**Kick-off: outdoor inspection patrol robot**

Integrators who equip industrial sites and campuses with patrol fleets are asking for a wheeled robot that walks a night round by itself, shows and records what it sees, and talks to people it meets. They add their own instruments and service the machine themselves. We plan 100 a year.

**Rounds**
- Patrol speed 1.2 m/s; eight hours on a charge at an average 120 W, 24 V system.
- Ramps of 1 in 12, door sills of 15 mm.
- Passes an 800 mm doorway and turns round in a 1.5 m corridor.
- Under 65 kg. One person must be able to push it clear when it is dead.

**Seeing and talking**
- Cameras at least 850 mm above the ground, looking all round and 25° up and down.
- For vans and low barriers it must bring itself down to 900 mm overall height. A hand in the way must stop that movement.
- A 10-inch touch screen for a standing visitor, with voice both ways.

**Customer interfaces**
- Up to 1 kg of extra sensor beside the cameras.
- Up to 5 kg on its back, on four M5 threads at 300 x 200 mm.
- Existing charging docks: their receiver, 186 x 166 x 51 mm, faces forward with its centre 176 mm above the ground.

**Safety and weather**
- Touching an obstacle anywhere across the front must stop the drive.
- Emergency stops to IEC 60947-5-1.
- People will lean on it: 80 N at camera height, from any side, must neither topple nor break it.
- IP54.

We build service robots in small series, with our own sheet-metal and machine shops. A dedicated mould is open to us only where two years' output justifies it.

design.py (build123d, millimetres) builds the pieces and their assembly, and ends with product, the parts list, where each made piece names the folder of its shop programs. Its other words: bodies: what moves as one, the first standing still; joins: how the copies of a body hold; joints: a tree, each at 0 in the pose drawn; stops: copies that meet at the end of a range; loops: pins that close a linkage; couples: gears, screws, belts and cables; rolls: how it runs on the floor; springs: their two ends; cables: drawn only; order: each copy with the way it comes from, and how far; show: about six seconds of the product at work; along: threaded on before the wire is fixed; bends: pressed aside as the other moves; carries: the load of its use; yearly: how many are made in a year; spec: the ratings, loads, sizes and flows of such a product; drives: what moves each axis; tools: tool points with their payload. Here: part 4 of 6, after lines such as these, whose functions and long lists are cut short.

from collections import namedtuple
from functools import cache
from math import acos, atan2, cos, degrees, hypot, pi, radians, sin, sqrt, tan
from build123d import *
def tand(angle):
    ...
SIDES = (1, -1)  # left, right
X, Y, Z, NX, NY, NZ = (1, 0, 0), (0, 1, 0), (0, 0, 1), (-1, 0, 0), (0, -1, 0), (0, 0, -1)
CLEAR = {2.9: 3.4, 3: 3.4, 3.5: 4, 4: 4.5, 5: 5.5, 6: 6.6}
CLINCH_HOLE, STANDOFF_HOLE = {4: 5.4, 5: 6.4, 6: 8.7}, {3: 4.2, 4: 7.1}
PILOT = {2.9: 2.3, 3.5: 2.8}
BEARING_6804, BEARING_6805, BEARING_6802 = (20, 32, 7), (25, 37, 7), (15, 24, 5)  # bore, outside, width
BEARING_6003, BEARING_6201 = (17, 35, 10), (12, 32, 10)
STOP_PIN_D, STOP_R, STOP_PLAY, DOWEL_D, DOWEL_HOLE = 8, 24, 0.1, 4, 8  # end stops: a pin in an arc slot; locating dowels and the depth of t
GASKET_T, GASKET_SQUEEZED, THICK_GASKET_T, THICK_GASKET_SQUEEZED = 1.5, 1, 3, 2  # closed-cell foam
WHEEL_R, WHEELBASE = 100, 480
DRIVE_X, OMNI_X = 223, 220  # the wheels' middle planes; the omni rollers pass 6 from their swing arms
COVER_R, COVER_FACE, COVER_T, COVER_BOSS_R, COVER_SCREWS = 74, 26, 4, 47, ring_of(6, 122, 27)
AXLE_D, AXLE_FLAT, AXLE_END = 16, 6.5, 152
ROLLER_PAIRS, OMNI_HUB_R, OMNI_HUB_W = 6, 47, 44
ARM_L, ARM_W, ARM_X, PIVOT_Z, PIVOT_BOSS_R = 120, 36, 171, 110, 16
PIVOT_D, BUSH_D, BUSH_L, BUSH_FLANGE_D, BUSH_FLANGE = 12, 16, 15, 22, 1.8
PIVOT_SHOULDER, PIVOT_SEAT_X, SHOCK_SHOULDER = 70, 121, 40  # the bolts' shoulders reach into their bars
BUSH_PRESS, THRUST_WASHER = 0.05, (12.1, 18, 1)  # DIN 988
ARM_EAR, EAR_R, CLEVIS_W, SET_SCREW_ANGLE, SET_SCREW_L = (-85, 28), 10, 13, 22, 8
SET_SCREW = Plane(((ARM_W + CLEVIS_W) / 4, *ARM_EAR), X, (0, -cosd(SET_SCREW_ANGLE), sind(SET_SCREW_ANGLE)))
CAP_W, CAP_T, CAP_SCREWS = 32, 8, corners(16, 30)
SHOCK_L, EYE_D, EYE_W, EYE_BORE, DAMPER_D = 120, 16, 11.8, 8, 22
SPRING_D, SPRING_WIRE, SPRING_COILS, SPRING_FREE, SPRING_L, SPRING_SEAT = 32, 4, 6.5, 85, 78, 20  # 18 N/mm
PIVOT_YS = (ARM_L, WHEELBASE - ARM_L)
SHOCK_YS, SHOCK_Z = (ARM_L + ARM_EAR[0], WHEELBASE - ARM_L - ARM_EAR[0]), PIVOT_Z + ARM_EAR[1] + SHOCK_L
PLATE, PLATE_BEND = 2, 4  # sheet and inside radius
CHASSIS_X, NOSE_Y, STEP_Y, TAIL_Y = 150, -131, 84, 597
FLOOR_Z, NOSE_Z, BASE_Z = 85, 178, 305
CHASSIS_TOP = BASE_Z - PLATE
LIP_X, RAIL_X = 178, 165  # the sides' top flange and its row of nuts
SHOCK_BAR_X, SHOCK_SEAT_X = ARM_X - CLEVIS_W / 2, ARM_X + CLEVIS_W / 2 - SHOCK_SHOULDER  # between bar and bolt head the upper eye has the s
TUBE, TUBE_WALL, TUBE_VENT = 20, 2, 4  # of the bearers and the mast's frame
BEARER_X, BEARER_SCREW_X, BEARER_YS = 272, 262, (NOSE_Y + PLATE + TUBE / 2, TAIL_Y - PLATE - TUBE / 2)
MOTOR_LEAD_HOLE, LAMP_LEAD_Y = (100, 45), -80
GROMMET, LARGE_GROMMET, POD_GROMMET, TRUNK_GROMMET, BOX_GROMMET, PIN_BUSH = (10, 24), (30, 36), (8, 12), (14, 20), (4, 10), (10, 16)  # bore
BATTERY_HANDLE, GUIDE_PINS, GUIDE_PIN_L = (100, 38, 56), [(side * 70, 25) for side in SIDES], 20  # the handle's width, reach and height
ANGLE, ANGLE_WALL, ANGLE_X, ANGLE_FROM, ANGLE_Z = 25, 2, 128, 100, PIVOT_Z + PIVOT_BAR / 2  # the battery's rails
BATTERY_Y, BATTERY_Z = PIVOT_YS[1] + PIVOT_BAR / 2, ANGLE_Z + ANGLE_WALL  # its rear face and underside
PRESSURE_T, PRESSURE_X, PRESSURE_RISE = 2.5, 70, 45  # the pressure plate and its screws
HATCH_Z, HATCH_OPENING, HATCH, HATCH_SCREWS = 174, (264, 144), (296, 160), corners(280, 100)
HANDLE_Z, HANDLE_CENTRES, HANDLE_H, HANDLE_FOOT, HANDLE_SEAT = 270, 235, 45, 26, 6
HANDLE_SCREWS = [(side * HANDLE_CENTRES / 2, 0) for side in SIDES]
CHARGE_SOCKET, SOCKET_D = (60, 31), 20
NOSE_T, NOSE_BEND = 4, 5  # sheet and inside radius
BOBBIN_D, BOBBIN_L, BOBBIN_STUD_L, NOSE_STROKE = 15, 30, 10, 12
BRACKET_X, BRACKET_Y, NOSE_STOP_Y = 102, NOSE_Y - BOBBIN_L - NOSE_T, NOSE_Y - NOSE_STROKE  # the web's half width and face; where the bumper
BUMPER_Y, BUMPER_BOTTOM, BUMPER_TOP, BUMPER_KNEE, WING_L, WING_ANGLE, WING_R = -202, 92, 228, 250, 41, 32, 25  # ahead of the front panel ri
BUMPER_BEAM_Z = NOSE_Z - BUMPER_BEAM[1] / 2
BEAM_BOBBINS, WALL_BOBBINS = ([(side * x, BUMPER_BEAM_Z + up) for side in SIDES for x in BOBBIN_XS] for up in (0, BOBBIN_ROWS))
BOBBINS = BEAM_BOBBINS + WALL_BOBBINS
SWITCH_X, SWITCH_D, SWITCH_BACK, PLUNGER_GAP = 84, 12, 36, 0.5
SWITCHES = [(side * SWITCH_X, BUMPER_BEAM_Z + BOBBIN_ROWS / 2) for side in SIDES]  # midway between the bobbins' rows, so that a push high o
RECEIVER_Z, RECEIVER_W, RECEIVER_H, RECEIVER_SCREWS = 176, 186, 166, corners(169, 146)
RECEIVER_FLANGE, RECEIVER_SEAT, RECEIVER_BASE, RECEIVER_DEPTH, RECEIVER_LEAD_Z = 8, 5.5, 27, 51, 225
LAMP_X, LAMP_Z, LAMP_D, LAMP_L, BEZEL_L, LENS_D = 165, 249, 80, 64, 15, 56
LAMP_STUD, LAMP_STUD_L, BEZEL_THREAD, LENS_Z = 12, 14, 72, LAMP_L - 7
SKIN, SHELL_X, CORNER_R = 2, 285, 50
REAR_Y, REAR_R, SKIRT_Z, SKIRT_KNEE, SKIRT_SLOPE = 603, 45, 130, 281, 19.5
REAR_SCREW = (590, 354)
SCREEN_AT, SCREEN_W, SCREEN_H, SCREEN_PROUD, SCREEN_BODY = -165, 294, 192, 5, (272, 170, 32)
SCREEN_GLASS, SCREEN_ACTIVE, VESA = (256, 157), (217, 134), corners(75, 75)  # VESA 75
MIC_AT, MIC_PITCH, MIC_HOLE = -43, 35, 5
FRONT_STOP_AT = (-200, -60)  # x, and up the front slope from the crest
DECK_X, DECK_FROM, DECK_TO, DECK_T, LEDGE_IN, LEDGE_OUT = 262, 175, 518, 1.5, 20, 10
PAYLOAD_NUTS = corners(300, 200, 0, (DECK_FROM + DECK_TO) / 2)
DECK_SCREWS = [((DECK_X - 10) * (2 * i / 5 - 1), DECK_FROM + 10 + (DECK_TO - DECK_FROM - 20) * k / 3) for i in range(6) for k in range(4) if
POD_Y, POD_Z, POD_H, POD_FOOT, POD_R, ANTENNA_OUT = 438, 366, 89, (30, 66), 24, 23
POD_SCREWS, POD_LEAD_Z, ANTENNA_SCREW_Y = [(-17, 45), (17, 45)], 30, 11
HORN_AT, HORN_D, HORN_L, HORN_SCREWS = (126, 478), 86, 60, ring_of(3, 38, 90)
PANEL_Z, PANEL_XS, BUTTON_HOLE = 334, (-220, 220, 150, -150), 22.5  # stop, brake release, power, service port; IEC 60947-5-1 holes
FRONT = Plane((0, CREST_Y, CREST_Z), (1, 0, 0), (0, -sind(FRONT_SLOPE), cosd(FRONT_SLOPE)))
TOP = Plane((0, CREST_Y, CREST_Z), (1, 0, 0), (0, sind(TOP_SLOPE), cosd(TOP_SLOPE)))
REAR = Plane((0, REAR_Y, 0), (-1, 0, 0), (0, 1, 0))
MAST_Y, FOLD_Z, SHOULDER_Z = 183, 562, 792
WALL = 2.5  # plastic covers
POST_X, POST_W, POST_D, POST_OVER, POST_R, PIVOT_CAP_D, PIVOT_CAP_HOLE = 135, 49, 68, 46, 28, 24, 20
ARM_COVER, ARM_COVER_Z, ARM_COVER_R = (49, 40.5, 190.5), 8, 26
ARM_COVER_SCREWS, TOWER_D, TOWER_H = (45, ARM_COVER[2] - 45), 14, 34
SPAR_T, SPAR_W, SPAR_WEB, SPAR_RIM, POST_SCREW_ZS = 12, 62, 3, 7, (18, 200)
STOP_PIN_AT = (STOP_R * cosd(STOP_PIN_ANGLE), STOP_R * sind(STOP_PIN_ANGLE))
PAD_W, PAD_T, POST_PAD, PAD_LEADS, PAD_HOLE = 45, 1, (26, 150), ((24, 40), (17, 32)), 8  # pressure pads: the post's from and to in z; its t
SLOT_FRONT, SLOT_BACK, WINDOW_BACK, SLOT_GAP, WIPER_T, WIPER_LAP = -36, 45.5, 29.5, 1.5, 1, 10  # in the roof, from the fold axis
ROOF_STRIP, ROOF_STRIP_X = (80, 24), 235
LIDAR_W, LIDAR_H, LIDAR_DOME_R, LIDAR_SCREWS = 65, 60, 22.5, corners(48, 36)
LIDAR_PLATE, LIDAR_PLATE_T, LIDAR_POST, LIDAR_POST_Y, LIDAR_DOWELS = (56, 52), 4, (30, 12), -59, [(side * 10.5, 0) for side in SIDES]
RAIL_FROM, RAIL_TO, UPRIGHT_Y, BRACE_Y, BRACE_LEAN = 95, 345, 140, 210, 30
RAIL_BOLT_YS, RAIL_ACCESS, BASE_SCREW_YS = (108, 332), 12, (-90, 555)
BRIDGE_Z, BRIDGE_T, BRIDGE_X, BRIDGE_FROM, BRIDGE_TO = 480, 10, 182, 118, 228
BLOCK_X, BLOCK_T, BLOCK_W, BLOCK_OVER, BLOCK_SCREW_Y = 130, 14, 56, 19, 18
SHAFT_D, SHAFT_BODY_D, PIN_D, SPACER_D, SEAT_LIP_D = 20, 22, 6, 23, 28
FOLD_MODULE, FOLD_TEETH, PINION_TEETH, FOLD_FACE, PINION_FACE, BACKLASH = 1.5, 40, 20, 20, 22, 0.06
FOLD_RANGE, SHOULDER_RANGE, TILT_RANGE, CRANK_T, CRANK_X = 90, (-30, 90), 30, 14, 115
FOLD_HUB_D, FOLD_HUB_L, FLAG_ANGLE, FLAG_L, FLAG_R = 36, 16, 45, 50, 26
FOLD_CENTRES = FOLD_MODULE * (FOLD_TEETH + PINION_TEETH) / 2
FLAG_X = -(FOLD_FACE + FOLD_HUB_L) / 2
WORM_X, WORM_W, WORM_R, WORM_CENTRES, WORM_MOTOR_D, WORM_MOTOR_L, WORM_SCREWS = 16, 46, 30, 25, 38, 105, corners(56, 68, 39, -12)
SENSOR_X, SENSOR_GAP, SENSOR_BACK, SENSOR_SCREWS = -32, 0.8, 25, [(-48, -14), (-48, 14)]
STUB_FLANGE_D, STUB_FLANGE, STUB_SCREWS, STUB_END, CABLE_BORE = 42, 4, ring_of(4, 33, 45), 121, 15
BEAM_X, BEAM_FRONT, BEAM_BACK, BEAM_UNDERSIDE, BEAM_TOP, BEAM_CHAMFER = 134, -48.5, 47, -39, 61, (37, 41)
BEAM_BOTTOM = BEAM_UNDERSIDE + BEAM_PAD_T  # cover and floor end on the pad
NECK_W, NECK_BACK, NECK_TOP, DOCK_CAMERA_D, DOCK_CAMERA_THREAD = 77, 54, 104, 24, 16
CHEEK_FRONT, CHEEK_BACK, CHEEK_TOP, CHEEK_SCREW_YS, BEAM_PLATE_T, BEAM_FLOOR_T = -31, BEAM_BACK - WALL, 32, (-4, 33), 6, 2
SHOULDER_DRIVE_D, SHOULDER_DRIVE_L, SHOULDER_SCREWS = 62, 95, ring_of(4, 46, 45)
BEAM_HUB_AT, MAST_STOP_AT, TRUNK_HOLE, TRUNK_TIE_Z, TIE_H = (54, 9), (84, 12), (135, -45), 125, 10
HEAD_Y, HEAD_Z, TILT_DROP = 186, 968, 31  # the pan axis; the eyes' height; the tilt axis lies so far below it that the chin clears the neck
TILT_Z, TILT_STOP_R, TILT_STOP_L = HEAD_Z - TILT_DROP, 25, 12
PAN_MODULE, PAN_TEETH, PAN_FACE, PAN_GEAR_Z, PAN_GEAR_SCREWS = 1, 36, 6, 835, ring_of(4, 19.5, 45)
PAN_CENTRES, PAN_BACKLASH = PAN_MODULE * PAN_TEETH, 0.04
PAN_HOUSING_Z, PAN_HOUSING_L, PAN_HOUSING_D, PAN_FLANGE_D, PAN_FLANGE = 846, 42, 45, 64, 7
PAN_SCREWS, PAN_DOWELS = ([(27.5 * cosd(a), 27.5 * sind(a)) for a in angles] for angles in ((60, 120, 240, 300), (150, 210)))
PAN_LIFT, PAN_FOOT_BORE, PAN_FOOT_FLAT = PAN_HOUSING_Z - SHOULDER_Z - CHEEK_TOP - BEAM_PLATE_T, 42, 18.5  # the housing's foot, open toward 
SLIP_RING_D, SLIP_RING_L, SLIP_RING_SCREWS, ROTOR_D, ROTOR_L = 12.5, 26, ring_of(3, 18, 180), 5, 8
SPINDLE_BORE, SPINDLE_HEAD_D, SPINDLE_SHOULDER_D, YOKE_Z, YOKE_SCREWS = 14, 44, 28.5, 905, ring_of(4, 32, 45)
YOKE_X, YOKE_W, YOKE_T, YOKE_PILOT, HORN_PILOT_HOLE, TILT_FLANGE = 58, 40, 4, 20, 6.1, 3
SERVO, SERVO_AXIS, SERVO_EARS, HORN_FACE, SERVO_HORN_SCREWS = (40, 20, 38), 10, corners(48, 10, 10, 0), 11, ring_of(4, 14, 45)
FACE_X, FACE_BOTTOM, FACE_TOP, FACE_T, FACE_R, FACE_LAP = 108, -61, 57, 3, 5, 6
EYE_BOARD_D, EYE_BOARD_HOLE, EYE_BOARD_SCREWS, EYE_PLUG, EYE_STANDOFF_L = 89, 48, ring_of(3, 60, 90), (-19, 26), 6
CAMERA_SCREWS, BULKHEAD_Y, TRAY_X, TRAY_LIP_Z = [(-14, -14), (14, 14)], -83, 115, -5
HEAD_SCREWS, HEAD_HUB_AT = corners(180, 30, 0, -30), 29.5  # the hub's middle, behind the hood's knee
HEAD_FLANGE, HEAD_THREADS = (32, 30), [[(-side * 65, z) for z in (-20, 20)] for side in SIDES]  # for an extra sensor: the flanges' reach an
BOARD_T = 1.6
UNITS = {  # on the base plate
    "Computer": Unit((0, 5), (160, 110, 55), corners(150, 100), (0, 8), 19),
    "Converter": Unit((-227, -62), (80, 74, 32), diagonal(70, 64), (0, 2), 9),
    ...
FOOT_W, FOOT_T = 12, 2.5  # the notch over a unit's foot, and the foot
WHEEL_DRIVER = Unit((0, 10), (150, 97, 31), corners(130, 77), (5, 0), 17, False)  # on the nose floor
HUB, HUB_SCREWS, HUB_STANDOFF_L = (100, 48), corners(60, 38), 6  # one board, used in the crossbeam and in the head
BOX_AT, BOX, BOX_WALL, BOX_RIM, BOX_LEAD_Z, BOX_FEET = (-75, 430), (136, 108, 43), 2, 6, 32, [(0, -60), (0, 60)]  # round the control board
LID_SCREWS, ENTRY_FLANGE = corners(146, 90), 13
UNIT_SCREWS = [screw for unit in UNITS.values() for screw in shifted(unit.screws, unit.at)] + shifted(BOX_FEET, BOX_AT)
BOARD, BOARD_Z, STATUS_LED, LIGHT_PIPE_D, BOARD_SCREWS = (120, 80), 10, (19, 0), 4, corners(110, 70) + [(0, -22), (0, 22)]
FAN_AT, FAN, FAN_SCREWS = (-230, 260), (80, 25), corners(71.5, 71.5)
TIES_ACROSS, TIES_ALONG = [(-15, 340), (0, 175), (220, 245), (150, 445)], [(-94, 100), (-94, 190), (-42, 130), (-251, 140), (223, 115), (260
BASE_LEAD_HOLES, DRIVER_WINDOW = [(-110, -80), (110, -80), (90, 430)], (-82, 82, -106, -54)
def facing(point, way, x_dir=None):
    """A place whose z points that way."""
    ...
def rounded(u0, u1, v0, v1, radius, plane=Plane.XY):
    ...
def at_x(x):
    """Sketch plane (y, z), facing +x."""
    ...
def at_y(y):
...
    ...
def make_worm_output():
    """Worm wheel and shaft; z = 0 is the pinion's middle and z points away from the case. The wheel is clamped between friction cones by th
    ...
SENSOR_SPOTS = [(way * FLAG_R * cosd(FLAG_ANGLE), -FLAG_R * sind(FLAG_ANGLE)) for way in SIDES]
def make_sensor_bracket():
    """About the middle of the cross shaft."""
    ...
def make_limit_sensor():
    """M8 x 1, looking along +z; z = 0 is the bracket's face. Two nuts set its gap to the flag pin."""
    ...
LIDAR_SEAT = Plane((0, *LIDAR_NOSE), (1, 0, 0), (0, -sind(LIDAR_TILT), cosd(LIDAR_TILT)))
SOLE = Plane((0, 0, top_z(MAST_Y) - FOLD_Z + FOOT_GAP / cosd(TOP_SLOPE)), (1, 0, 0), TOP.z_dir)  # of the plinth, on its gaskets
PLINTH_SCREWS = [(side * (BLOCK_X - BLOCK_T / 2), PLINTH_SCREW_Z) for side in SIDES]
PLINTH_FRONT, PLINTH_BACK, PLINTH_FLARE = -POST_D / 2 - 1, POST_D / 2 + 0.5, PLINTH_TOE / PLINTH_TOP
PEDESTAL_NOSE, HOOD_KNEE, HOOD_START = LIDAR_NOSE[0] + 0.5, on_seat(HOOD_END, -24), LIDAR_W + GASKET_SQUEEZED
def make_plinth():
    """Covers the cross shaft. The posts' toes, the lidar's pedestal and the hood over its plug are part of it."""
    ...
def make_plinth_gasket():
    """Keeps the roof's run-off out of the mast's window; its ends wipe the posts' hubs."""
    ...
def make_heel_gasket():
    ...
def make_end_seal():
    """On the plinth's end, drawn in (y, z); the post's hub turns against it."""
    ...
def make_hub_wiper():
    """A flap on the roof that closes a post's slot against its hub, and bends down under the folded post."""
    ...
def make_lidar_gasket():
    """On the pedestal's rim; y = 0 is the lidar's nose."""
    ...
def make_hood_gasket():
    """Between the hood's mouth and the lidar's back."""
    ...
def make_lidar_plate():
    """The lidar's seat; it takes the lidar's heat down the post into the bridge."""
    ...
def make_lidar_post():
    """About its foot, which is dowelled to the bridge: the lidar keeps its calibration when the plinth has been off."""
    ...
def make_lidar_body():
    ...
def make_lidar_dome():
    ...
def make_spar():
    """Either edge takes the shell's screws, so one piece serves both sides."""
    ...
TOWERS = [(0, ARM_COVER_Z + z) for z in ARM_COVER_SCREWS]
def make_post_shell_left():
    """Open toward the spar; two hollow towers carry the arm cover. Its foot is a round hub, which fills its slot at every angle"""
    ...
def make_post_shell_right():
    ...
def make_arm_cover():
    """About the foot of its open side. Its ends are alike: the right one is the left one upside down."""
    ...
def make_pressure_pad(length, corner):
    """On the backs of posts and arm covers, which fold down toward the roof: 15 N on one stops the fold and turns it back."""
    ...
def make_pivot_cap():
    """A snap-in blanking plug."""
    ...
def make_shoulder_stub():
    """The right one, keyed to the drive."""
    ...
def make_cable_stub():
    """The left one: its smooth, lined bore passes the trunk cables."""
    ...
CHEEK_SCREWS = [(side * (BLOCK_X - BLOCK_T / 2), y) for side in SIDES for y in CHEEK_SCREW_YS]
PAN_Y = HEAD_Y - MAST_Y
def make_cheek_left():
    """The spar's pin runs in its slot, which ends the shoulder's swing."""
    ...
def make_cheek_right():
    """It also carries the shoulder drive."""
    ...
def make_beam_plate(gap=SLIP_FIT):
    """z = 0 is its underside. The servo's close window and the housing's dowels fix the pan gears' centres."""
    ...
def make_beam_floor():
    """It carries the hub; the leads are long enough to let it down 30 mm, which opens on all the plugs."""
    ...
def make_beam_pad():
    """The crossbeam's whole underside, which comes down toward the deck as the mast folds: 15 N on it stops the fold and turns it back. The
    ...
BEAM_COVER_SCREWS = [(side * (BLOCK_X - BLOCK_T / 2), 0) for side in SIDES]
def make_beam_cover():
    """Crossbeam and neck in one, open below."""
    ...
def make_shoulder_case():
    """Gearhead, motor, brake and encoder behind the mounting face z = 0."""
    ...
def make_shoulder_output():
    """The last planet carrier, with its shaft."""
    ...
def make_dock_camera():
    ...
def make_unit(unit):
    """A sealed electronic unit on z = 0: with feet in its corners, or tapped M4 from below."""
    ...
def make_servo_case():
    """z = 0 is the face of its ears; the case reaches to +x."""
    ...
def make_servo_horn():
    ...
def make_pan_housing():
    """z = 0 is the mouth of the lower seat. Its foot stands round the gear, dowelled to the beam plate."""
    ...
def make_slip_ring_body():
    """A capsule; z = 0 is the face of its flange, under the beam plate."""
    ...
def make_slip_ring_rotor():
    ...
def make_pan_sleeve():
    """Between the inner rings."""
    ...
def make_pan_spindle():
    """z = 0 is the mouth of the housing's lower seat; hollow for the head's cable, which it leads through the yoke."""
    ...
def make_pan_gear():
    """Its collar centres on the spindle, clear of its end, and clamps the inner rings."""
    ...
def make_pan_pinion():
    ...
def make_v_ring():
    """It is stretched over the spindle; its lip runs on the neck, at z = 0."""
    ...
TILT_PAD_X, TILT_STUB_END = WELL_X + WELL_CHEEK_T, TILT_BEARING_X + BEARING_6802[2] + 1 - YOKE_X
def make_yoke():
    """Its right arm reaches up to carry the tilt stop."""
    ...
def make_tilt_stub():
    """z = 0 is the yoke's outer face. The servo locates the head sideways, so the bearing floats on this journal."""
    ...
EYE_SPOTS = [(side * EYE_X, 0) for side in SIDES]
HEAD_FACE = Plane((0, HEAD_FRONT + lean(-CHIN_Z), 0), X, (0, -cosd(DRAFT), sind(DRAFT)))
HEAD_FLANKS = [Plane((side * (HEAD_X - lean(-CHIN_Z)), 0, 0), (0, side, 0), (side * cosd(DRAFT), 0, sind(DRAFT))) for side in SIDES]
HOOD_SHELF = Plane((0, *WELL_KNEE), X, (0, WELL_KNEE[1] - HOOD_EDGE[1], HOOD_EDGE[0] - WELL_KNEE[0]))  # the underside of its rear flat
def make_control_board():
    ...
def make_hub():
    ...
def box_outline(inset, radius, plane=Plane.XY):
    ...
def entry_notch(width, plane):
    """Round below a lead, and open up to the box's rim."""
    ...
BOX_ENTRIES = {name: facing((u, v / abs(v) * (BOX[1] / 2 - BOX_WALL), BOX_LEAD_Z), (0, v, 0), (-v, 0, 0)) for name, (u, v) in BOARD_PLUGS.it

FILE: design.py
@cache
def make_control_box():
    """Keeps the control board dry. The lid stops on the lugs, which sets the gasket's squeeze."""
    length, width, height = BOX
    with BuildPart() as box:
        extrude(box_outline(0, 4), amount=height)
        extrude(rounded(-8, 8, -width / 2 - 13, width / 2 + 13, 3), amount=FOOT_T)
        extrude(box_outline(BOX_WALL, 2, at_z(BOX_WALL)), amount=height - BOX_WALL - 3, mode=Mode.SUBTRACT)
        extrude(box_outline(BOX_RIM, 2, at_z(height)), amount=-3, mode=Mode.SUBTRACT)
        for u, v in LID_SCREWS:
            block(u / abs(u) * (length / 2 - 1), u + u / abs(u) * 4.5, v - 4.5, v + 4.5, height - 12, height)
        bosses(at_z(height), LID_SCREWS, 7.5, THICK_GASKET_SQUEEZED)
        bosses(at_z(BOX_WALL), BOARD_SCREWS, 7, BOARD_Z - BOX_WALL)
        holes(at_z(height + THICK_GASKET_SQUEEZED), LID_SCREWS, PILOT[3.5], -10)
        holes(at_z(BOARD_Z), BOARD_SCREWS, PILOT[2.9], -8.5)
        holes(Plane.XY, BOX_FEET, CLEAR[4], FOOT_T)
        for entry in BOX_ENTRIES.values():
            extrude(entry_notch(BOX_GROMMET[1], Plane(entry)), amount=BOX_WALL, mode=Mode.SUBTRACT)
            extrude(entry_notch(ENTRY_FLANGE, Plane(entry)), amount=BOX_WALL - BOX_RIM, mode=Mode.SUBTRACT)
    return box.part


@cache
def make_box_grommet():
    """Slit: it goes round a finished lead, slides down its notch and is pressed shut by the lid's gasket. z = 0 is the wall's inner face."""
    with BuildPart() as grommet:
        extrude(entry_notch(ENTRY_FLANGE, Plane.XY), amount=BOX_WALL - BOX_RIM)
        extrude(entry_notch(BOX_GROMMET[1], Plane.XY), amount=BOX_WALL)
        extrude(entry_notch(ENTRY_FLANGE, at_z(BOX_WALL)), amount=1.5)
        holes(at_z(BOX_WALL - BOX_RIM), [(0, 0)], BOX_GROMMET[0], 2 * BOX_RIM)
        block(-0.05, 0.05, 0, BOX[2], -BOX_RIM, BOX_RIM, Mode.SUBTRACT)
    return grommet.part


@cache
def make_box_gasket():
    with BuildPart() as gasket:
        extrude(box_outline(0, 4), amount=THICK_GASKET_T)
        extrude(box_outline(BOX_RIM, 2), amount=THICK_GASKET_T, mode=Mode.SUBTRACT)
    return gasket.part


@cache
def make_box_lid():
    with BuildPart() as lid:
        with BuildSketch():
            RectangleRounded(BOX[0] + 23, BOX[1] + 2, 5)
        extrude(amount=PLATE)
        holes(Plane.XY, LID_SCREWS, CLEAR[3.5], PLATE)
        holes(Plane.XY, [STATUS_LED], LIGHT_PIPE_D, PLATE)
    return lid.part


@cache
def make_light_pipe():
    """z = 0 is the face of the lid; it reaches down to the status LED."""
    with BuildPart() as pipe:
        r = LIGHT_PIPE_D / 2 - 0.05
        turned([(0, -34), (r - 0.5, -34), (r - 0.5, -5), (r, -4), (r, 0), (3, 0), (3, 1.2, 0.8), (0, 1.2)])
    return pipe.part


@cache
def make_fan():
    size, height = FAN
    with BuildPart() as fan:
        with BuildSketch():
            RectangleRounded(size, size, 4)
            Circle(size / 2 - 2, mode=Mode.SUBTRACT)
            Circle(15)
            with PolarLocations(26, 7):
                Rectangle(28, 6, rotation=20)
        extrude(amount=height)
        holes(Plane.XY, FAN_SCREWS, 4, height)
    return fan.part

@cache
def make_air_filter():
    with BuildPart() as grille:
        with BuildSketch():
            RectangleRounded(FAN[0] + 4, FAN[0] + 4, 5)
            with GridLocations(1, 7, 1, 9):
                Rectangle(58, 5, mode=Mode.SUBTRACT)
        extrude(amount=5)
        holes(Plane.XY, FAN_SCREWS, CLEAR[4], 5)
    return grille.part


# ======== Where things stand


def spots(place, points, z=0, over=False):
    """Places on a pattern, z above the place; over turns them upside down."""
    return [place * Pos(u, v, z) * Rot(180 * over, 0, 0) for u, v in points]


def flank(side, x, y=0, z=0):
    """Outward on that side, with its y upright."""
    return facing((side * x, y, z), (side, 0, 0), (0, side, 0))


CORNERS = [(end, side) for end in (0, 1) for side in SIDES]  # front left, front right, rear left, rear right
ARMS = [Pos(side * ARM_X, PIVOT_YS[end], PIVOT_Z) * Rot(0, 0, 180 * end) for end, side in CORNERS]
SHOCKS = [arm * Pos(0, *ARM_EAR) for arm in ARMS]
CAPS = [arm * Pos(0, -ARM_L, WHEEL_R - PIVOT_Z - AXLE_FLAT - CAP_T) for arm in ARMS]
MOTORS = [flank(side, DRIVE_X, 0, WHEEL_R) for side in SIDES]
OMNIS = [flank(side, OMNI_X, WHEELBASE, WHEEL_R) for side in SIDES]
BIG_ROLLERS, SMALL_ROLLERS = ([omni * roller_place(k, small) for omni in OMNIS for k in range(ROLLER_PAIRS)] for small in (False, True))
BASE = Pos(0, 0, BASE_Z)
RECEIVER = facing((0, BRACKET_Y, RECEIVER_Z), NY, X)
LAMPS = [facing((side * LAMP_X, NOSE_STOP_Y - NOSE_T, LAMP_Z), NY, X) for side in SIDES]
HATCH_PLACE = REAR.location * Pos(0, HATCH_Z, TAIL_Y - REAR_Y)
PRESSURE_PLACE = facing((0, BATTERY_Y, PIVOT_Z), Y, NX)
DRIVER_PLACE, BATTERY = Pos(*WHEEL_DRIVER.at, NOSE_Z + PLATE), Pos(0, BATTERY_Y, BATTERY_Z)
GROMMETS = [*[Pos(side * MOTOR_LEAD_HOLE[0], MOTOR_LEAD_HOLE[1], NOSE_Z) for side in SIDES], *[flank(-side, -CHASSIS_X, LAMP_LEAD_Y, LAMP_Z) for side in SIDES], facing((0, NOSE_Y, RECEIVER_LEAD_Z), Y)]
BEARERS, HANDLE = [Pos(0, y, CHASSIS_TOP - TUBE / 2) for y in BEARER_YS], facing((0, TAIL_Y, HANDLE_Z), Y, NX)
NOSE_WALL = at_y(NOSE_Y).location
BUMPER_SWITCHES = spots(NOSE_WALL, SWITCHES)
SCREEN, FRONT_STOP = FRONT.location * Pos(0, SCREEN_AT, 0), FRONT.location * Pos(*FRONT_STOP_AT, 0)
LEDGE = TOP.location * Pos(0, 0, -2 * SKIN)
DECK = LEDGE * Pos(0, 0, SKIN + GASKET_SQUEEZED)
PODS = [Pos(side * SHELL_X, POD_Y, POD_Z) * Rot(0, 0, 90 - 90 * side) for side in SIDES]
ANTENNAS = [pod * Pos(ANTENNA_OUT, 0, POD_H) for pod in PODS]
HORN = flank(1, SHELL_X, *HORN_AT)
PANEL_PARTS = [facing((x, REAR_Y, PANEL_Z), Y) for x in PANEL_XS]
BRIDGE, FOLD, SHOULDER = (Pos(0, MAST_Y, z) for z in (BRIDGE_Z, FOLD_Z, SHOULDER_Z))
TILT, HEAD = Pos(0, HEAD_Y, TILT_Z), Pos(0, HEAD_Y, HEAD_Z)
TURNED = [Rot(0, 0, 90 - 90 * side) for side in SIDES]  # the right one is the left one turned round
FLIPPED = [Rot(0, 90 - 90 * side, 0) for side in SIDES]  # the right one is the left one upside down
POSTS = [FOLD * turn * Pos(POST_X, 0, 0) for turn in TURNED]
ARM_COVERS = [FOLD * Pos(0, 0, ARM_COVER_Z + ARM_COVER[2] / 2) * flip * Pos(POST_X + POST_W, 0, 0) for flip in FLIPPED]
CRANK = FOLD * Rot(FOLD_RANGE / 2, 0, 0) * Pos(CRANK_X, 0, 0)
SOLE_GASKETS = FOLD * SOLE.location * Pos(0, 0, -THICK_GASKET_T)
LIDAR_FOOT = BRIDGE * Pos(0, LIDAR_POST_Y, 0)
FOLD_GEAR = FOLD * Plane.YZ.location * Rot(0, 0, -FLAG_ANGLE)
FOLD_PINION = flank(-1, 0, MAST_Y, FOLD_Z - FOLD_CENTRES) * Rot(0, 0, 180 / PINION_TEETH)
LIMIT_SENSORS = [FOLD * facing((SENSOR_X, y, z), X) for y, z in SENSOR_SPOTS]
LIDAR = FOLD * LIDAR_SEAT.location * Pos(0, LIDAR_W / 2, 0)
STUBS = [flank(side, SHAFT_END, MAST_Y, SHOULDER_Z) for side in SIDES]
SHOULDER_DRIVE = flank(-1, BLOCK_X - BLOCK_T, MAST_Y, SHOULDER_Z)
BEAM_PLATE = SHOULDER * Pos(0, 0, CHEEK_TOP)
BEAM_FLOOR = SHOULDER * Pos(0, 0, BEAM_BOTTOM)
MAST_STOP, SLIP_RING = SHOULDER * facing((MAST_STOP_AT[0], BEAM_BACK, MAST_STOP_AT[1]), Y), BEAM_PLATE * Pos(0, PAN_Y, 0)
PAN = Pos(0, HEAD_Y, PAN_HOUSING_Z)
PAN_SERVO = BEAM_PLATE * Pos(PAN_CENTRES, PAN_Y, 0)
PAN_HORN = PAN_SERVO * Rot(0, 0, 180 / PAN_TEETH)
TILT_SERVO, TILT_STOP = TILT * facing((-TILT_PAD_X, 0, 0), X, Y), TILT * flank(-1, YOKE_X, 0, TILT_STOP_R)
TILT_STUB, TILT_HOUSING = TILT * flank(1, YOKE_X), TILT * flank(1, TILT_PAD_X)
HUBS = [seat * Pos(0, 0, HUB_STANDOFF_L) for seat in (BEAM_FLOOR * Pos(*BEAM_HUB_AT), HEAD * HOOD_SHELF.location * Pos(0, HEAD_HUB_AT))]
FACE, DOCK_CAMERA = HEAD * HEAD_FACE.offset(-WALL - FACE_T).location, SHOULDER * at_y(BEAM_FRONT).location
EYES = [HEAD * facing((x, BULKHEAD_Y, 0), NY, X) for x, _ in EYE_SPOTS]
EYE_BOARDS = [eye * Pos(0, 0, EYE_STANDOFF_L - SKIN) for eye in EYES]
DISCS = [HEAD * plane.location for plane in HEAD_FLANKS]
BOX_PLACE, FAN_PLACE = BASE * Pos(*BOX_AT), BASE * Pos(*FAN_AT)
BOARD_PLACE, LID_PLACE = BOX_PLACE * Pos(0, 0, BOARD_Z), BOX_PLACE * Pos(0, 0, BOX[2] + THICK_GASKET_SQUEEZED)
TIES = [POSTS[0] * facing((SPAR_WEB, 0, TRUNK_TIE_Z), X, Z), *spots(BASE, TIES_ACROSS), *[place * Rot(0, 0, 90) for place in spots(BASE, TIES_ALONG)]]


def on_flanks(z, over=False):
    """The extra sensor's threads, left and right."""
    return [place for disc, threads in zip(DISCS, HEAD_THREADS) for place in spots(disc, threads, z, over)]


def on_base(name):
    return BASE * Pos(*UNITS[name].at) * make_unit(UNITS[name])


if __name__ == "__main__":
    assembly = Compound(children=[
        Location() * make_chassis_pan(),  # Chassis pan-1
        Pos(CHASSIS_X, 0, 0) * make_chassis_side_left(),  # Chassis side left-1
        Pos(-CHASSIS_X, 0, 0) * make_chassis_side_right(),  # Chassis side right-1
        *[Pos(0, y, PIVOT_Z) * make_pivot_bar() for y in PIVOT_YS],  # Pivot bar
        *[Pos(0, y, SHOCK_Z) * make_shock_bar() for y in SHOCK_YS],  # Shock bar
        *[Pos(side * ANGLE_X, ANGLE_FROM + RAIL_HALF, ANGLE_Z) * Rot(0, 0, 90 + 90 * side) * make_battery_rail() for side in SIDES],  # Battery rail
        *[bearer * make_bearer() for bearer in BEARERS],  # Bearer
        *[place * make_clinch_nut(5) for bearer in BEARERS for place in spots(bearer, BEARER_SCREWS, TUBE / 2 - TUBE_WALL, True)],  # Bearer nut
        *[facing((x, STEP_Y, BATTERY_Z + z), Y) * make_grommet(*PIN_BUSH) for x, z in GUIDE_PINS],  # Pin bush
        *[place * make_clinch_nut(6) for place in spots(HANDLE, HANDLE_SCREWS, -PLATE, True)],  # Handle nut
        HANDLE * make_rear_handle(),  # Rear handle-1
        *[place * make_cap_screw(6, 16) for place in spots(HANDLE, HANDLE_SCREWS, HANDLE_SEAT)],  # Handle screw
        *[facing((side * RAIL_X, y, CHASSIS_TOP - PLATE), NZ) * make_clinch_nut(6) for side in SIDES for y in RAIL_BOLT_YS + BASE_SCREW_YS],  # Lip nut
        Pos(0, NOSE_Y, BUMPER_BEAM_Z) * make_bumper_beam(),  # Bumper beam-1
        *[place * make_clinch_nut(4) for place in spots(NOSE_WALL, BEAM_BOBBINS, -TUBE_WALL, True) + spots(NOSE_WALL, WALL_BOBBINS, -PLATE, True)],  # Nose nut
        *[place * make_clinch_nut(4) for place in spots(HATCH_PLACE, HATCH_SCREWS, -PLATE, True)],  # Hatch nut
        *[place * make_grommet(*GROMMET, slit=True) for place in GROMMETS],  # Grommet
        DRIVER_PLACE * make_unit(WHEEL_DRIVER),  # Wheel driver-1
        *[place * make_button_screw(4, 8) for place in spots(DRIVER_PLACE, WHEEL_DRIVER.screws, -PLATE, True)],  # Driver screw
        BATTERY * make_battery(),  # Battery-1
        PRESSURE_PLACE * make_pressure_plate(),  # Pressure plate-1
        *[place * make_button_screw(6, 12) for place in spots(PRESSURE_PLACE, [(side * PRESSURE_X, v) for side in SIDES for v in (0, PRESSURE_RISE)], PRESSURE_T)],  # Battery screw
        HATCH_PLACE * make_battery_hatch(),  # Battery hatch-1
        *[place * make_button_screw(4, 8) for place in spots(HATCH_PLACE, HATCH_SCREWS, SKIN)],  # Hatch screw
        HATCH_PLACE * Pos(*CHARGE_SOCKET, SKIN) * make_charge_socket(),  # Charge socket-1
        HATCH_PLACE * Pos(*CHARGE_SOCKET, -4) * make_nut(SOCKET_D, 24, 4),  # Socket nut-1

        *[arm * make_swing_arm() for arm in ARMS],  # Swing arm
        *[arm * flank(side, ARM_W / 2) * make_pivot_bush() for arm in ARMS for side in SIDES],  # Pivot bush
        *[flank(side, PIVOT_SEAT_X, PIVOT_YS[end], PIVOT_Z) * make_shoulder_bolt(PIVOT_D, PIVOT_SHOULDER, 10, 16, 18, 9) for end, side in CORNERS],  # Pivot bolt
        *[flank(side, CHASSIS_X, PIVOT_YS[end], PIVOT_Z) * make_ring(*THRUST_WASHER) for end, side in CORNERS],  # Thrust washer
        *[shock * make_damper_body() for shock in SHOCKS],  # Damper body
        *[shock * make_damper_rod() for shock in SHOCKS],  # Damper rod
        *[shock * Pos(0, 0, SPRING_SEAT) * make_shock_spring() for shock in SHOCKS],  # Shock spring
        *[shock * Pos(0, 0, SPRING_SEAT + SPRING_L) * make_ring(DAMPER_D, SPRING_D + 1, 7) for shock in SHOCKS],  # Ring nut
        *[shock * flank(1, -ARM_W / 2) * make_dowel(EYE_BORE, ARM_W) for shock in SHOCKS],  # Shock pin
        *[arm * SET_SCREW.offset(EYE_BORE / 2 + SET_SCREW_L).location * make_set_screw(4, SET_SCREW_L) for arm in ARMS],  # Pin screw
        *[flank(side, SHOCK_SEAT_X, SHOCK_YS[end], SHOCK_Z) * make_shoulder_bolt(EYE_BORE, SHOCK_SHOULDER, 6, 11, 13, 5.5) for end, side in CORNERS],  # Shock bolt
        *[cap * make_axle_cap() for cap in CAPS],  # Axle cap
        *[place * make_cap_screw(6, 20) for cap in CAPS for place in spots(cap, CAP_SCREWS, 0, True)],  # Axle screw
        *[motor * make_motor_axle() for motor in MOTORS],  # Motor axle
        *[motor * make_motor_stator() for motor in MOTORS],  # Motor stator
        *[motor * make_motor_winding() for motor in MOTORS],  # Motor winding
        *[motor * make_hall_board() for motor in MOTORS],  # Hall board
        *[motor * make_motor_brake() for motor in MOTORS],  # Motor brake
        *[motor * make_motor_magnets() for motor in MOTORS],  # Motor magnets
        *[motor * make_motor_flux_ring() for motor in MOTORS],  # Motor flux ring
        *[motor * make_motor_rim() for motor in MOTORS],  # Motor rim
        *[motor * make_motor_outer_cover() for motor in MOTORS],  # Motor outer cover
        *[motor * make_motor_inner_cover() for motor in MOTORS],  # Motor inner cover
        *[motor * Pos(0, 0, z) * make_inner_ring(*BEARING_6003) for motor in MOTORS for z in (-24, 16)],  # Motor inner ring
        *[motor * Pos(0, 0, z) * make_outer_ring(*BEARING_6003) for motor in MOTORS for z in (-24, 16)],  # Motor outer ring
        *[motor * Pos(0, 0, -29.5) * make_ring(17.05, 26, 4) for motor in MOTORS],  # Motor lip seal
        *[motor * make_tyre() for motor in MOTORS],  # Tyre
        *[place * make_countersunk_screw(4, 12) for motor in MOTORS for side in SIDES for place in spots(motor, COVER_SCREWS, side * COVER_FACE, side < 0)],  # Cover screw
        *[omni * make_omni_axle() for omni in OMNIS],  # Omni axle
        *[omni * make_omni_hub() for omni in OMNIS],  # Omni hub
        *[omni * Pos(0, 0, z) * make_inner_ring(*BEARING_6201) for omni in OMNIS for z in (-20, 8)],  # Omni inner ring
        *[omni * Pos(0, 0, z) * make_outer_ring(*BEARING_6201) for omni in OMNIS for z in (-20, 8)],  # Omni outer ring
        *[place * make_big_roller() for place in BIG_ROLLERS],  # Big roller
        *[place * make_small_roller() for place in SMALL_ROLLERS],  # Small roller

        Location() * make_nose_bracket(),  # Nose bracket-1
        *[place * make_countersunk_screw(4, 10) for place in spots(NOSE_WALL, BOBBINS, BOBBIN_L + NOSE_T)],  # Nose screw
        *[place * make_clinch_nut(4) for place in spots(RECEIVER, RECEIVER_SCREWS, -NOSE_T, True)],  # Receiver nut
        Pos(0, BUMPER_Y, BUMPER_BOTTOM) * make_bumper_left(),  # Bumper left-1
        Pos(0, BUMPER_Y, BUMPER_BOTTOM) * make_bumper_right(),  # Bumper right-1
        *[place * make_bobbin() for place in spots(NOSE_WALL, BOBBINS)],  # Bobbin
        *[switch * make_bumper_switch() for switch in BUMPER_SWITCHES],  # Bumper switch
        *[switch * Pos(0, 0, z) * make_nut(SWITCH_D, 17, 4) for z in (0, -PLATE - 4) for switch in BUMPER_SWITCHES],  # Switch nut
        RECEIVER * make_receiver_base(),  # Receiver base-1
        RECEIVER * make_receiver_cover(),  # Receiver cover-1
        *[place * make_button_screw(4, 12) for place in spots(RECEIVER, RECEIVER_SCREWS, RECEIVER_SEAT)],  # Receiver screw
        *[lamp * make_lamp_body() for lamp in LAMPS],  # Lamp body
        *[lamp * make_lamp_bezel() for lamp in LAMPS],  # Lamp bezel
        *[lamp * make_lamp_lens() for lamp in LAMPS],  # Lamp lens
        *[lamp * Pos(0, 0, -NOSE_T - 6) * make_nut(LAMP_STUD, 18, 6) for lamp in LAMPS],  # Lamp nut

        Pos(0, 0, CHASSIS_TOP) * make_base_plate(),  # Base plate-1
        *[Pos(side * RAIL_X, y, BASE_Z) * make_button_screw(6, 10) for side in SIDES for y in BASE_SCREW_YS],  # Base screw
        *[place * make_button_screw(5, 10) for bearer in BEARERS for place in spots(bearer, BEARER_SCREWS, TUBE / 2 + PLATE)],  # Bearer screw
        *[flank(-side, PLATE - x, *at) * make_clinch_nut(5) for side in SIDES for x, at in ((SHELL_X - 2 * SKIN, WRAP_SCREWS[1]), (SHELL_X - SKIN, REAR_SCREW))],  # Tab nut
        on_base("Computer"),  # Computer-1
        on_base("Converter"),  # Converter-1
        on_base("Supply fuses"),  # Supply fuses-1
        on_base("Router"),  # Router-1
        on_base("Amplifier"),  # Amplifier-1
        on_base("RTK receiver"),  # RTK receiver-1
        on_base("Contactor"),  # Contactor-1
        on_base("Branch fuses"),  # Branch fuses-1
        on_base("Fuse box"),  # Fuse box-1
        *[place * make_clinch_nut(4) for place in spots(BASE, UNIT_SCREWS, -PLATE, True)],  # Unit nut
        *[place * make_button_screw(4, 8) for place in spots(BASE, UNIT_SCREWS, FOOT_T)],  # Unit screw
        *[place * make_grommet(*LARGE_GROMMET) for place in spots(BASE, BASE_LEAD_HOLES, -PLATE)],  # Large grommet
        *[place * make_cable_tie() for place in TIES],  # Cable tie
        BOX_PLACE * make_control_box(),  # Control box-1
        *[BOX_PLACE * entry * make_box_grommet() for entry in BOX_ENTRIES.values()],  # Box grommet
        BOARD_PLACE * make_control_board(),  # Control board-1
        *[place * make_tapping_screw(2.9, 9.5) for place in spots(BOARD_PLACE, BOARD_SCREWS, BOARD_T)],  # Board screw
        BOX_PLACE * Pos(0, 0, BOX[2]) * make_box_gasket(),  # Box gasket-1
        LID_PLACE * make_box_lid(),  # Box lid-1
        LID_PLACE * Pos(*STATUS_LED, PLATE) * make_light_pipe(),  # Light pipe-1
        *[place * make_tapping_screw(3.5, 9.5) for place in spots(LID_PLACE, LID_SCREWS, PLATE)],  # Lid screw
        FAN_PLACE * make_fan(),  # Fan-1
        FAN_PLACE * Pos(0, 0, -PLATE - 5) * make_air_filter(),  # Air filter-1
        *[place * make_button_screw(4, 16) for place in spots(FAN_PLACE, FAN_SCREWS, -PLATE - 5, True)],  # Fan screw

        FRONT.location * make_front_panel(),  # Front panel-1
        TOP.location * make_crest_strip(),  # Crest strip-1
        at_x(SHELL_X - SKIN).location * make_side_panel_left(),  # Side panel left-1
        at_x(-SHELL_X).location * make_side_panel_right(),  # Side panel right-1
        *[at_x(x).location * make_seam_strip() for x in (SHELL_X - 2 * SKIN, SKIN - SHELL_X)],  # Seam strip
        *[flank(-side, 2 * SKIN - SHELL_X, *WRAP_SCREWS[0]) * make_clinch_nut(5) for side in SIDES],  # Seam nut
        TOP.location * make_top_cover(),  # Top cover-1
        *[LEDGE * Pos(side * ROOF_STRIP_X, ROOF_SEAM, 0) * make_roof_strip() for side in SIDES],  # Roof strip
        *[TOP.location * Pos(0, 0, WIPER_T / 2) * flip * make_hub_wiper() for flip in FLIPPED],  # Hub wiper
        LEDGE * make_deck_ledge(),  # Deck ledge-1
        *[place * make_ring(4, STANDOFF_HOLE[4], SKIN + GASKET_SQUEEZED) for place in spots(LEDGE, DECK_SCREWS)],  # Deck standoff
        LEDGE * Pos(0, 0, SKIN) * make_deck_gasket(),  # Deck gasket-1
        DECK * make_deck(),  # Deck-1
        *[place * make_payload_nut() for place in spots(DECK, PAYLOAD_NUTS)],  # Payload nut
        *[place * make_button_screw(4, 6) for place in spots(DECK, DECK_SCREWS, DECK_T)],  # Deck screw
        *[flank(side, SHELL_X, *at) * make_button_screw(5, 10) for side in SIDES for at in (*WRAP_SCREWS, REAR_SCREW)],  # Shell screw
        SCREEN * make_screen_case(),  # Screen case-1
        SCREEN * make_screen_glass(),  # Screen glass-1
        SCREEN * make_screen_clamp(),  # Screen clamp-1
        *[place * make_button_screw(4, 8) for place in spots(SCREEN, VESA, -SCREEN_BODY[2] - SKIN, True)],  # Screen screw
        FRONT.location * Pos(0, MIC_AT, -SKIN) * make_microphone_array(),  # Microphone array-1
        *[pod * make_antenna_pod() for pod in PODS],  # Antenna pod
        *[pod * facing((-SKIN, y, z), NX) * make_tapping_screw(3.5, 9.5) for pod in PODS for y, z in POD_SCREWS],  # Pod screw
        *[pod * facing((0, 0, POD_LEAD_Z), NX) * make_grommet(*POD_GROMMET, SKIN) for pod in PODS],  # Pod grommet
        *[antenna * make_antenna() for antenna in ANTENNAS],  # Antenna
        *[place * make_cap_screw(3, 10) for antenna in ANTENNAS for place in spots(antenna, [(0, side * ANTENNA_SCREW_Y) for side in SIDES], -4, True)],  # Antenna screw
        HORN * make_horn(),  # Horn-1
        *[place * make_button_screw(4, 10) for place in spots(HORN, HORN_SCREWS, -SKIN, True)],  # Horn screw
        *[place * make_stop_button() for place in (PANEL_PARTS[0], MAST_STOP, FRONT_STOP)],  # Stop button
        PANEL_PARTS[1] * make_push_button(),  # Release button-1
        PANEL_PARTS[2] * make_push_button(),  # Power button-1
        PANEL_PARTS[3] * make_service_port(),  # Service port-1

        *[place * make_nut(22, 26, 4) for place in [*[part * Pos(0, 0, -SKIN - 4) for part in PANEL_PARTS], MAST_STOP * Pos(0, 0, -WALL - 4), FRONT_STOP * Pos(0, 0, -SKIN - 4)]],  # Panel nut

        *[Pos(side * RAIL_X, RAIL_FROM, BASE_Z + TUBE / 2) * make_frame_rail() for side in SIDES],  # Frame rail
        *[Pos(side * RAIL_X, UPRIGHT_Y, BASE_Z + TUBE) * make_frame_upright() for side in SIDES],  # Frame upright
        *[Pos(side * RAIL_X, BRACE_Y + FRAME_RISE * tand(BRACE_LEAN), BASE_Z + TUBE) * Rot(BRACE_LEAN, 0, 0) * make_frame_brace() for side in SIDES],  # Frame brace
        BRIDGE * make_mast_bridge(),  # Mast bridge-1
        *[place * make_grommet(*TRUNK_GROMMET, BRIDGE_T) for place in spots(BRIDGE, TRUNK_HOLES, -BRIDGE_T)],  # Trunk grommet
        *[Pos(side * RAIL_X, y, BASE_Z + TUBE_WALL) * make_button_screw(6, 12) for side in SIDES for y in RAIL_BOLT_YS],  # Rail bolt
        *[FOLD * turn * Pos(BLOCK_X, 0, 0) * make_bearing_block() for turn in TURNED],  # Bearing block
        *[place * make_cap_screw(6, 20) for place in spots(BRIDGE, BLOCK_SCREWS, -BRIDGE_T, True)],  # Block screw
        *[flank(side, BLOCK_X - BEARING_6804[2], MAST_Y, z) * make_inner_ring(*BEARING_6804) for z in (FOLD_Z, SHOULDER_Z) for side in SIDES],  # Mast inner ring
        *[flank(side, BLOCK_X - BEARING_6804[2], MAST_Y, z) * make_outer_ring(*BEARING_6804) for z in (FOLD_Z, SHOULDER_Z) for side in SIDES],  # Mast outer ring
        FOLD * make_cross_shaft(),  # Cross shaft-1
        *[flank(side, BLOCK_X, MAST_Y, FOLD_Z) * make_shaft_spacer() for side in SIDES],  # Shaft spacer
        FOLD_GEAR * make_fold_gear(),  # Fold gear-1
        FOLD_GEAR * facing((-FOLD_HUB_D / 2, 0, FLAG_X), X) * make_spring_pin(PIN_D, FLAG_L),  # Flag pin-1
        CRANK * make_stop_crank(),  # Stop crank-1
        CRANK * facing((-CRANK_T / 2, -FOLD_HUB_D / 2, 0), Y) * make_spring_pin(PIN_D, FOLD_HUB_D),  # Crank pin-1
        *[place * make_dowel(STOP_PIN_D, 24) for place in (CRANK * flank(1, -CRANK_T, 0, -STOP_R), SHOULDER * facing((SHAFT_END, *STOP_PIN_AT), NX))],  # Stop pin
        BRIDGE * make_gearmotor_shim(),  # Gearmotor shim-1
        FOLD * Pos(0, 0, -FOLD_CENTRES) * make_worm_case(),  # Worm gearmotor case-1
        FOLD_PINION * make_worm_output(),  # Worm gearmotor output-1
        *[place * make_cap_screw(5, 20) for place in spots(BRIDGE, WORM_SCREWS, -BRIDGE_T, True)],  # Gearmotor screw
        FOLD_PINION * make_fold_pinion(),  # Fold pinion-1
        FOLD_PINION * Pos(0, 0, PINION_FACE / 2) * make_ring(4.3, 16, 1.5),  # Pinion washer-1
        FOLD_PINION * Pos(0, 0, PINION_FACE / 2 + 1.5) * make_button_screw(4, 12),  # Pinion screw-1
        FOLD * make_sensor_bracket(),  # Sensor bracket-1
        *[place * make_clinch_nut(5) for place in spots(BRIDGE, SENSOR_SCREWS, PLATE)],  # Bracket nut
        *[place * make_cap_screw(5, 16) for place in spots(BRIDGE, SENSOR_SCREWS, -BRIDGE_T, True)],  # Bracket screw
        *[sensor * make_limit_sensor() for sensor in LIMIT_SENSORS],  # Limit sensor
        *[sensor * Pos(0, 0, z) * make_nut(8, 11, 3) for z in (0, -PLATE - 3) for sensor in LIMIT_SENSORS],  # Sensor nut
        FOLD * make_plinth(),  # Plinth-1
        *[FOLD * facing((x, PLINTH_BACK, z), Y) * make_button_screw(4, 12) for x, z in PLINTH_SCREWS],  # Plinth screw
        SOLE_GASKETS * make_plinth_gasket(),  # Plinth gasket-1
        SOLE_GASKETS * make_heel_gasket(),  # Heel gasket-1
        *[FOLD * at_x(x).location * make_end_seal() for x in (BEAM_X, -BEAM_X - GASKET_T)],  # End seal
        FOLD * LIDAR_SEAT.location * Pos(0, 0, -GASKET_SQUEEZED) * make_lidar_gasket(),  # Lidar gasket-1
        FOLD * LIDAR_SEAT.location * at_y(HOOD_START).location * make_hood_gasket(),  # Hood gasket-1
        LIDAR_FOOT * make_lidar_post(),  # Lidar post-1
        *[place * make_dowel(DOWEL_D, 12) for place in spots(LIDAR_FOOT, LIDAR_DOWELS, -6) + spots(PAN, PAN_DOWELS, -PAN_LIFT - BEAM_PLATE_T)],  # Dowel
        LIDAR_FOOT * Pos(0, 0, -BRIDGE_T) * Rot(180, 0, 0) * make_cap_screw(6, 20),  # Lidar post screw-1
        LIDAR * make_lidar_plate(),  # Lidar plate-1
        LIDAR * make_lidar_body(),  # Lidar body-1
        LIDAR * make_lidar_dome(),  # Lidar dome-1
        *[place * make_cap_screw(3, 8) for place in spots(LIDAR, LIDAR_SCREWS, -LIDAR_PLATE_T, True)],  # Lidar screw
        *[post * make_spar() for post in POSTS],  # Spar
        *[post * facing((SPAR_T / 2, -30, 0), Y) * make_spring_pin(PIN_D, 60) for post in POSTS],  # Spar pin
        FOLD * Pos(POST_X, 0, 0) * make_post_shell_left(),  # Post shell left-1
        FOLD * Pos(-POST_X, 0, 0) * make_post_shell_right(),  # Post shell right-1
        *[FOLD * facing((side * SPAR_PIN_X, POST_D / 2, z), Y) * make_countersunk_screw(4, 10) for side in SIDES for z in POST_SCREW_ZS],  # Post screw
        *[cover * Pos(0, 0, -ARM_COVER[2] / 2) * make_arm_cover() for cover in ARM_COVERS],  # Arm cover
        *[FOLD * Pos(0, POST_D / 2, sum(POST_PAD) / 2) * flip * Pos(POST_X + 2, 0, 0) * make_pressure_pad(POST_PAD[1] - POST_PAD[0], 2) for flip in FLIPPED],  # Post pad
        *[cover * Pos(2, ARM_COVER[1] / 2, 0) * make_pressure_pad(ARM_COVER[2] - 4, ARM_COVER_R - 2) for cover in ARM_COVERS],  # Cover pad
        *[post * facing((POST_W + TOWER_H - WALL, *at), NX) * make_tapping_screw(3.5, 13) for post in POSTS for at in TOWERS],  # Arm cover screw
        *[flank(side, POST_X + POST_W, MAST_Y, SHOULDER_Z) * make_pivot_cap() for side in SIDES],  # Pivot cap
        STUBS[0] * make_cable_stub(),  # Cable stub-1
        STUBS[0] * Pos(0, 0, STUB_FLANGE) * Rot(180, 0, 0) * make_sleeve(CABLE_BORE - 2, CABLE_BORE, SHAFT_END + STUB_FLANGE - STUB_END + 1),  # Stub sleeve-1
        STUBS[1] * make_shoulder_stub(),  # Shoulder stub-1
        *[place * make_cap_screw(4, 12) for stub in STUBS for place in spots(stub, STUB_SCREWS, STUB_FLANGE)],  # Stub screw

        SHOULDER * Pos(BLOCK_X, 0, 0) * make_cheek_left(),  # Cheek left-1
        SHOULDER * Pos(-BLOCK_X, 0, 0) * make_cheek_right(),  # Cheek right-1
        BEAM_PLATE * make_beam_plate(),  # Beam plate-1
        SLIP_RING * make_slip_ring_body(),  # Slip ring body-1
        SLIP_RING * make_slip_ring_rotor(),  # Slip ring rotor-1
        SLIP_RING * Pos(0, 0, SLIP_RING_L + 2) * make_ring(ROTOR_D, SPINDLE_BORE + 0.2, 5),  # Rotor bush-1
        *[place * make_cap_screw(3, 8) for place in spots(SLIP_RING, SLIP_RING_SCREWS, -2.5, True)],  # Slip ring screw
        *[place * make_cap_screw(4, 12) for place in spots(BEAM_PLATE, CHEEK_SCREWS, BEAM_PLATE_T)],  # Cheek screw
        SHOULDER_DRIVE * make_shoulder_case(),  # Shoulder gearmotor case-1
        SHOULDER_DRIVE * make_shoulder_output(),  # Shoulder gearmotor output-1
        *[place * make_cap_screw(4, 16) for place in spots(SHOULDER_DRIVE, SHOULDER_SCREWS, BLOCK_T - 5)],  # Drive screw
        *[place * make_ring(3, STANDOFF_HOLE[3], HUB_STANDOFF_L) for hub in HUBS for place in spots(hub, HUB_SCREWS, -HUB_STANDOFF_L)],  # Hub standoff
        *[hub * make_hub() for hub in HUBS],  # Hub
        *[place * make_cap_screw(3, 6) for hub in HUBS for place in spots(hub, HUB_SCREWS, BOARD_T)],  # Hub screw
        SHOULDER * make_beam_cover(),  # Beam cover-1
        *[SHOULDER * facing((x, BEAM_BACK, z), Y) * make_button_screw(4, 10) for x, z in BEAM_COVER_SCREWS],  # Beam cover screw
        BEAM_FLOOR * make_beam_floor(),  # Beam floor-1
        BEAM_FLOOR * make_beam_pad(),  # Beam pad-1
        *[place * make_button_screw(4, 8) for place in spots(BEAM_FLOOR, CHEEK_SCREWS, 0, True)],  # Floor screw
        DOCK_CAMERA * make_dock_camera(),  # Dock camera-1
        DOCK_CAMERA * Pos(0, 0, -WALL - 4) * make_nut(DOCK_CAMERA_THREAD, 20, 4),  # Camera nut-1
        *[place * make_servo_case() for place in (PAN_SERVO, TILT_SERVO)],  # Servo case
        *[place * make_servo_horn() for place in (PAN_HORN, TILT_SERVO)],  # Servo horn
        *[place * make_cap_screw(3, 8) for place in spots(PAN_SERVO, SERVO_EARS, -2.5, True)],  # Pan servo screw
        PAN_HORN * Pos(0, 0, HORN_FACE) * make_pan_pinion(),  # Pan pinion-1
        *[place * make_cap_screw(3, 10) for place in spots(PAN_HORN, SERVO_HORN_SCREWS, HORN_FACE + PAN_FACE)],  # Pan pinion screw
        PAN * make_pan_housing(),  # Pan housing-1
        *[place * make_cap_screw(4, 30) for place in spots(PAN, PAN_SCREWS, PAN_FLANGE)],  # Pan housing screw
        *[PAN * Pos(0, 0, z) * make_inner_ring(*BEARING_6805) for z in (0, PAN_HOUSING_L - BEARING_6805[2])],  # Pan inner ring
        *[PAN * Pos(0, 0, z) * make_outer_ring(*BEARING_6805) for z in (0, PAN_HOUSING_L - BEARING_6805[2])],  # Pan outer ring
        PAN * Pos(0, 0, BEARING_6805[2]) * make_pan_sleeve(),  # Pan sleeve-1
        PAN * make_pan_spindle(),  # Pan spindle-1
        Pos(0, HEAD_Y, PAN_GEAR_Z) * make_pan_gear(),  # Pan gear-1
        *[place * make_button_screw(3, 16) for place in spots(Pos(0, HEAD_Y, PAN_GEAR_Z), PAN_GEAR_SCREWS, 0, True)],  # Pan gear screw
        Pos(0, HEAD_Y, SHOULDER_Z + NECK_TOP) * make_v_ring(),  # V-ring-1

        TILT * make_yoke(),  # Yoke-1
        TILT_STOP * make_ring(4.3, STOP_PIN_D, TILT_STOP_L),  # Tilt stop-1
        TILT_STOP * Pos(0, 0, TILT_STOP_L) * make_cap_screw(4, 20),  # Tilt stop screw-1
        TILT_STOP * Pos(0, 0, -YOKE_T) * Rot(180, 0, 0) * make_clinch_nut(4),  # Yoke nut-1
        *[place * make_cap_screw(4, 10) for place in spots(Pos(0, HEAD_Y, YOKE_Z), YOKE_SCREWS, YOKE_T)],  # Yoke screw
        *[place * make_cap_screw(3, 8) for place in spots(TILT_SERVO, SERVO_HORN_SCREWS, HORN_FACE + YOKE_T)],  # Tilt horn screw
        *[place * make_cap_screw(3, 8) for place in spots(TILT_SERVO, SERVO_EARS, -2.5, True)],  # Tilt servo screw
        TILT_STUB * make_tilt_stub(),  # Tilt stub-1
        TILT_STUB * Pos(0, 0, -YOKE_T - 2) * make_sleeve(7, 10, YOKE_T + TILT_STUB_END + 3),  # Cable sleeve-1
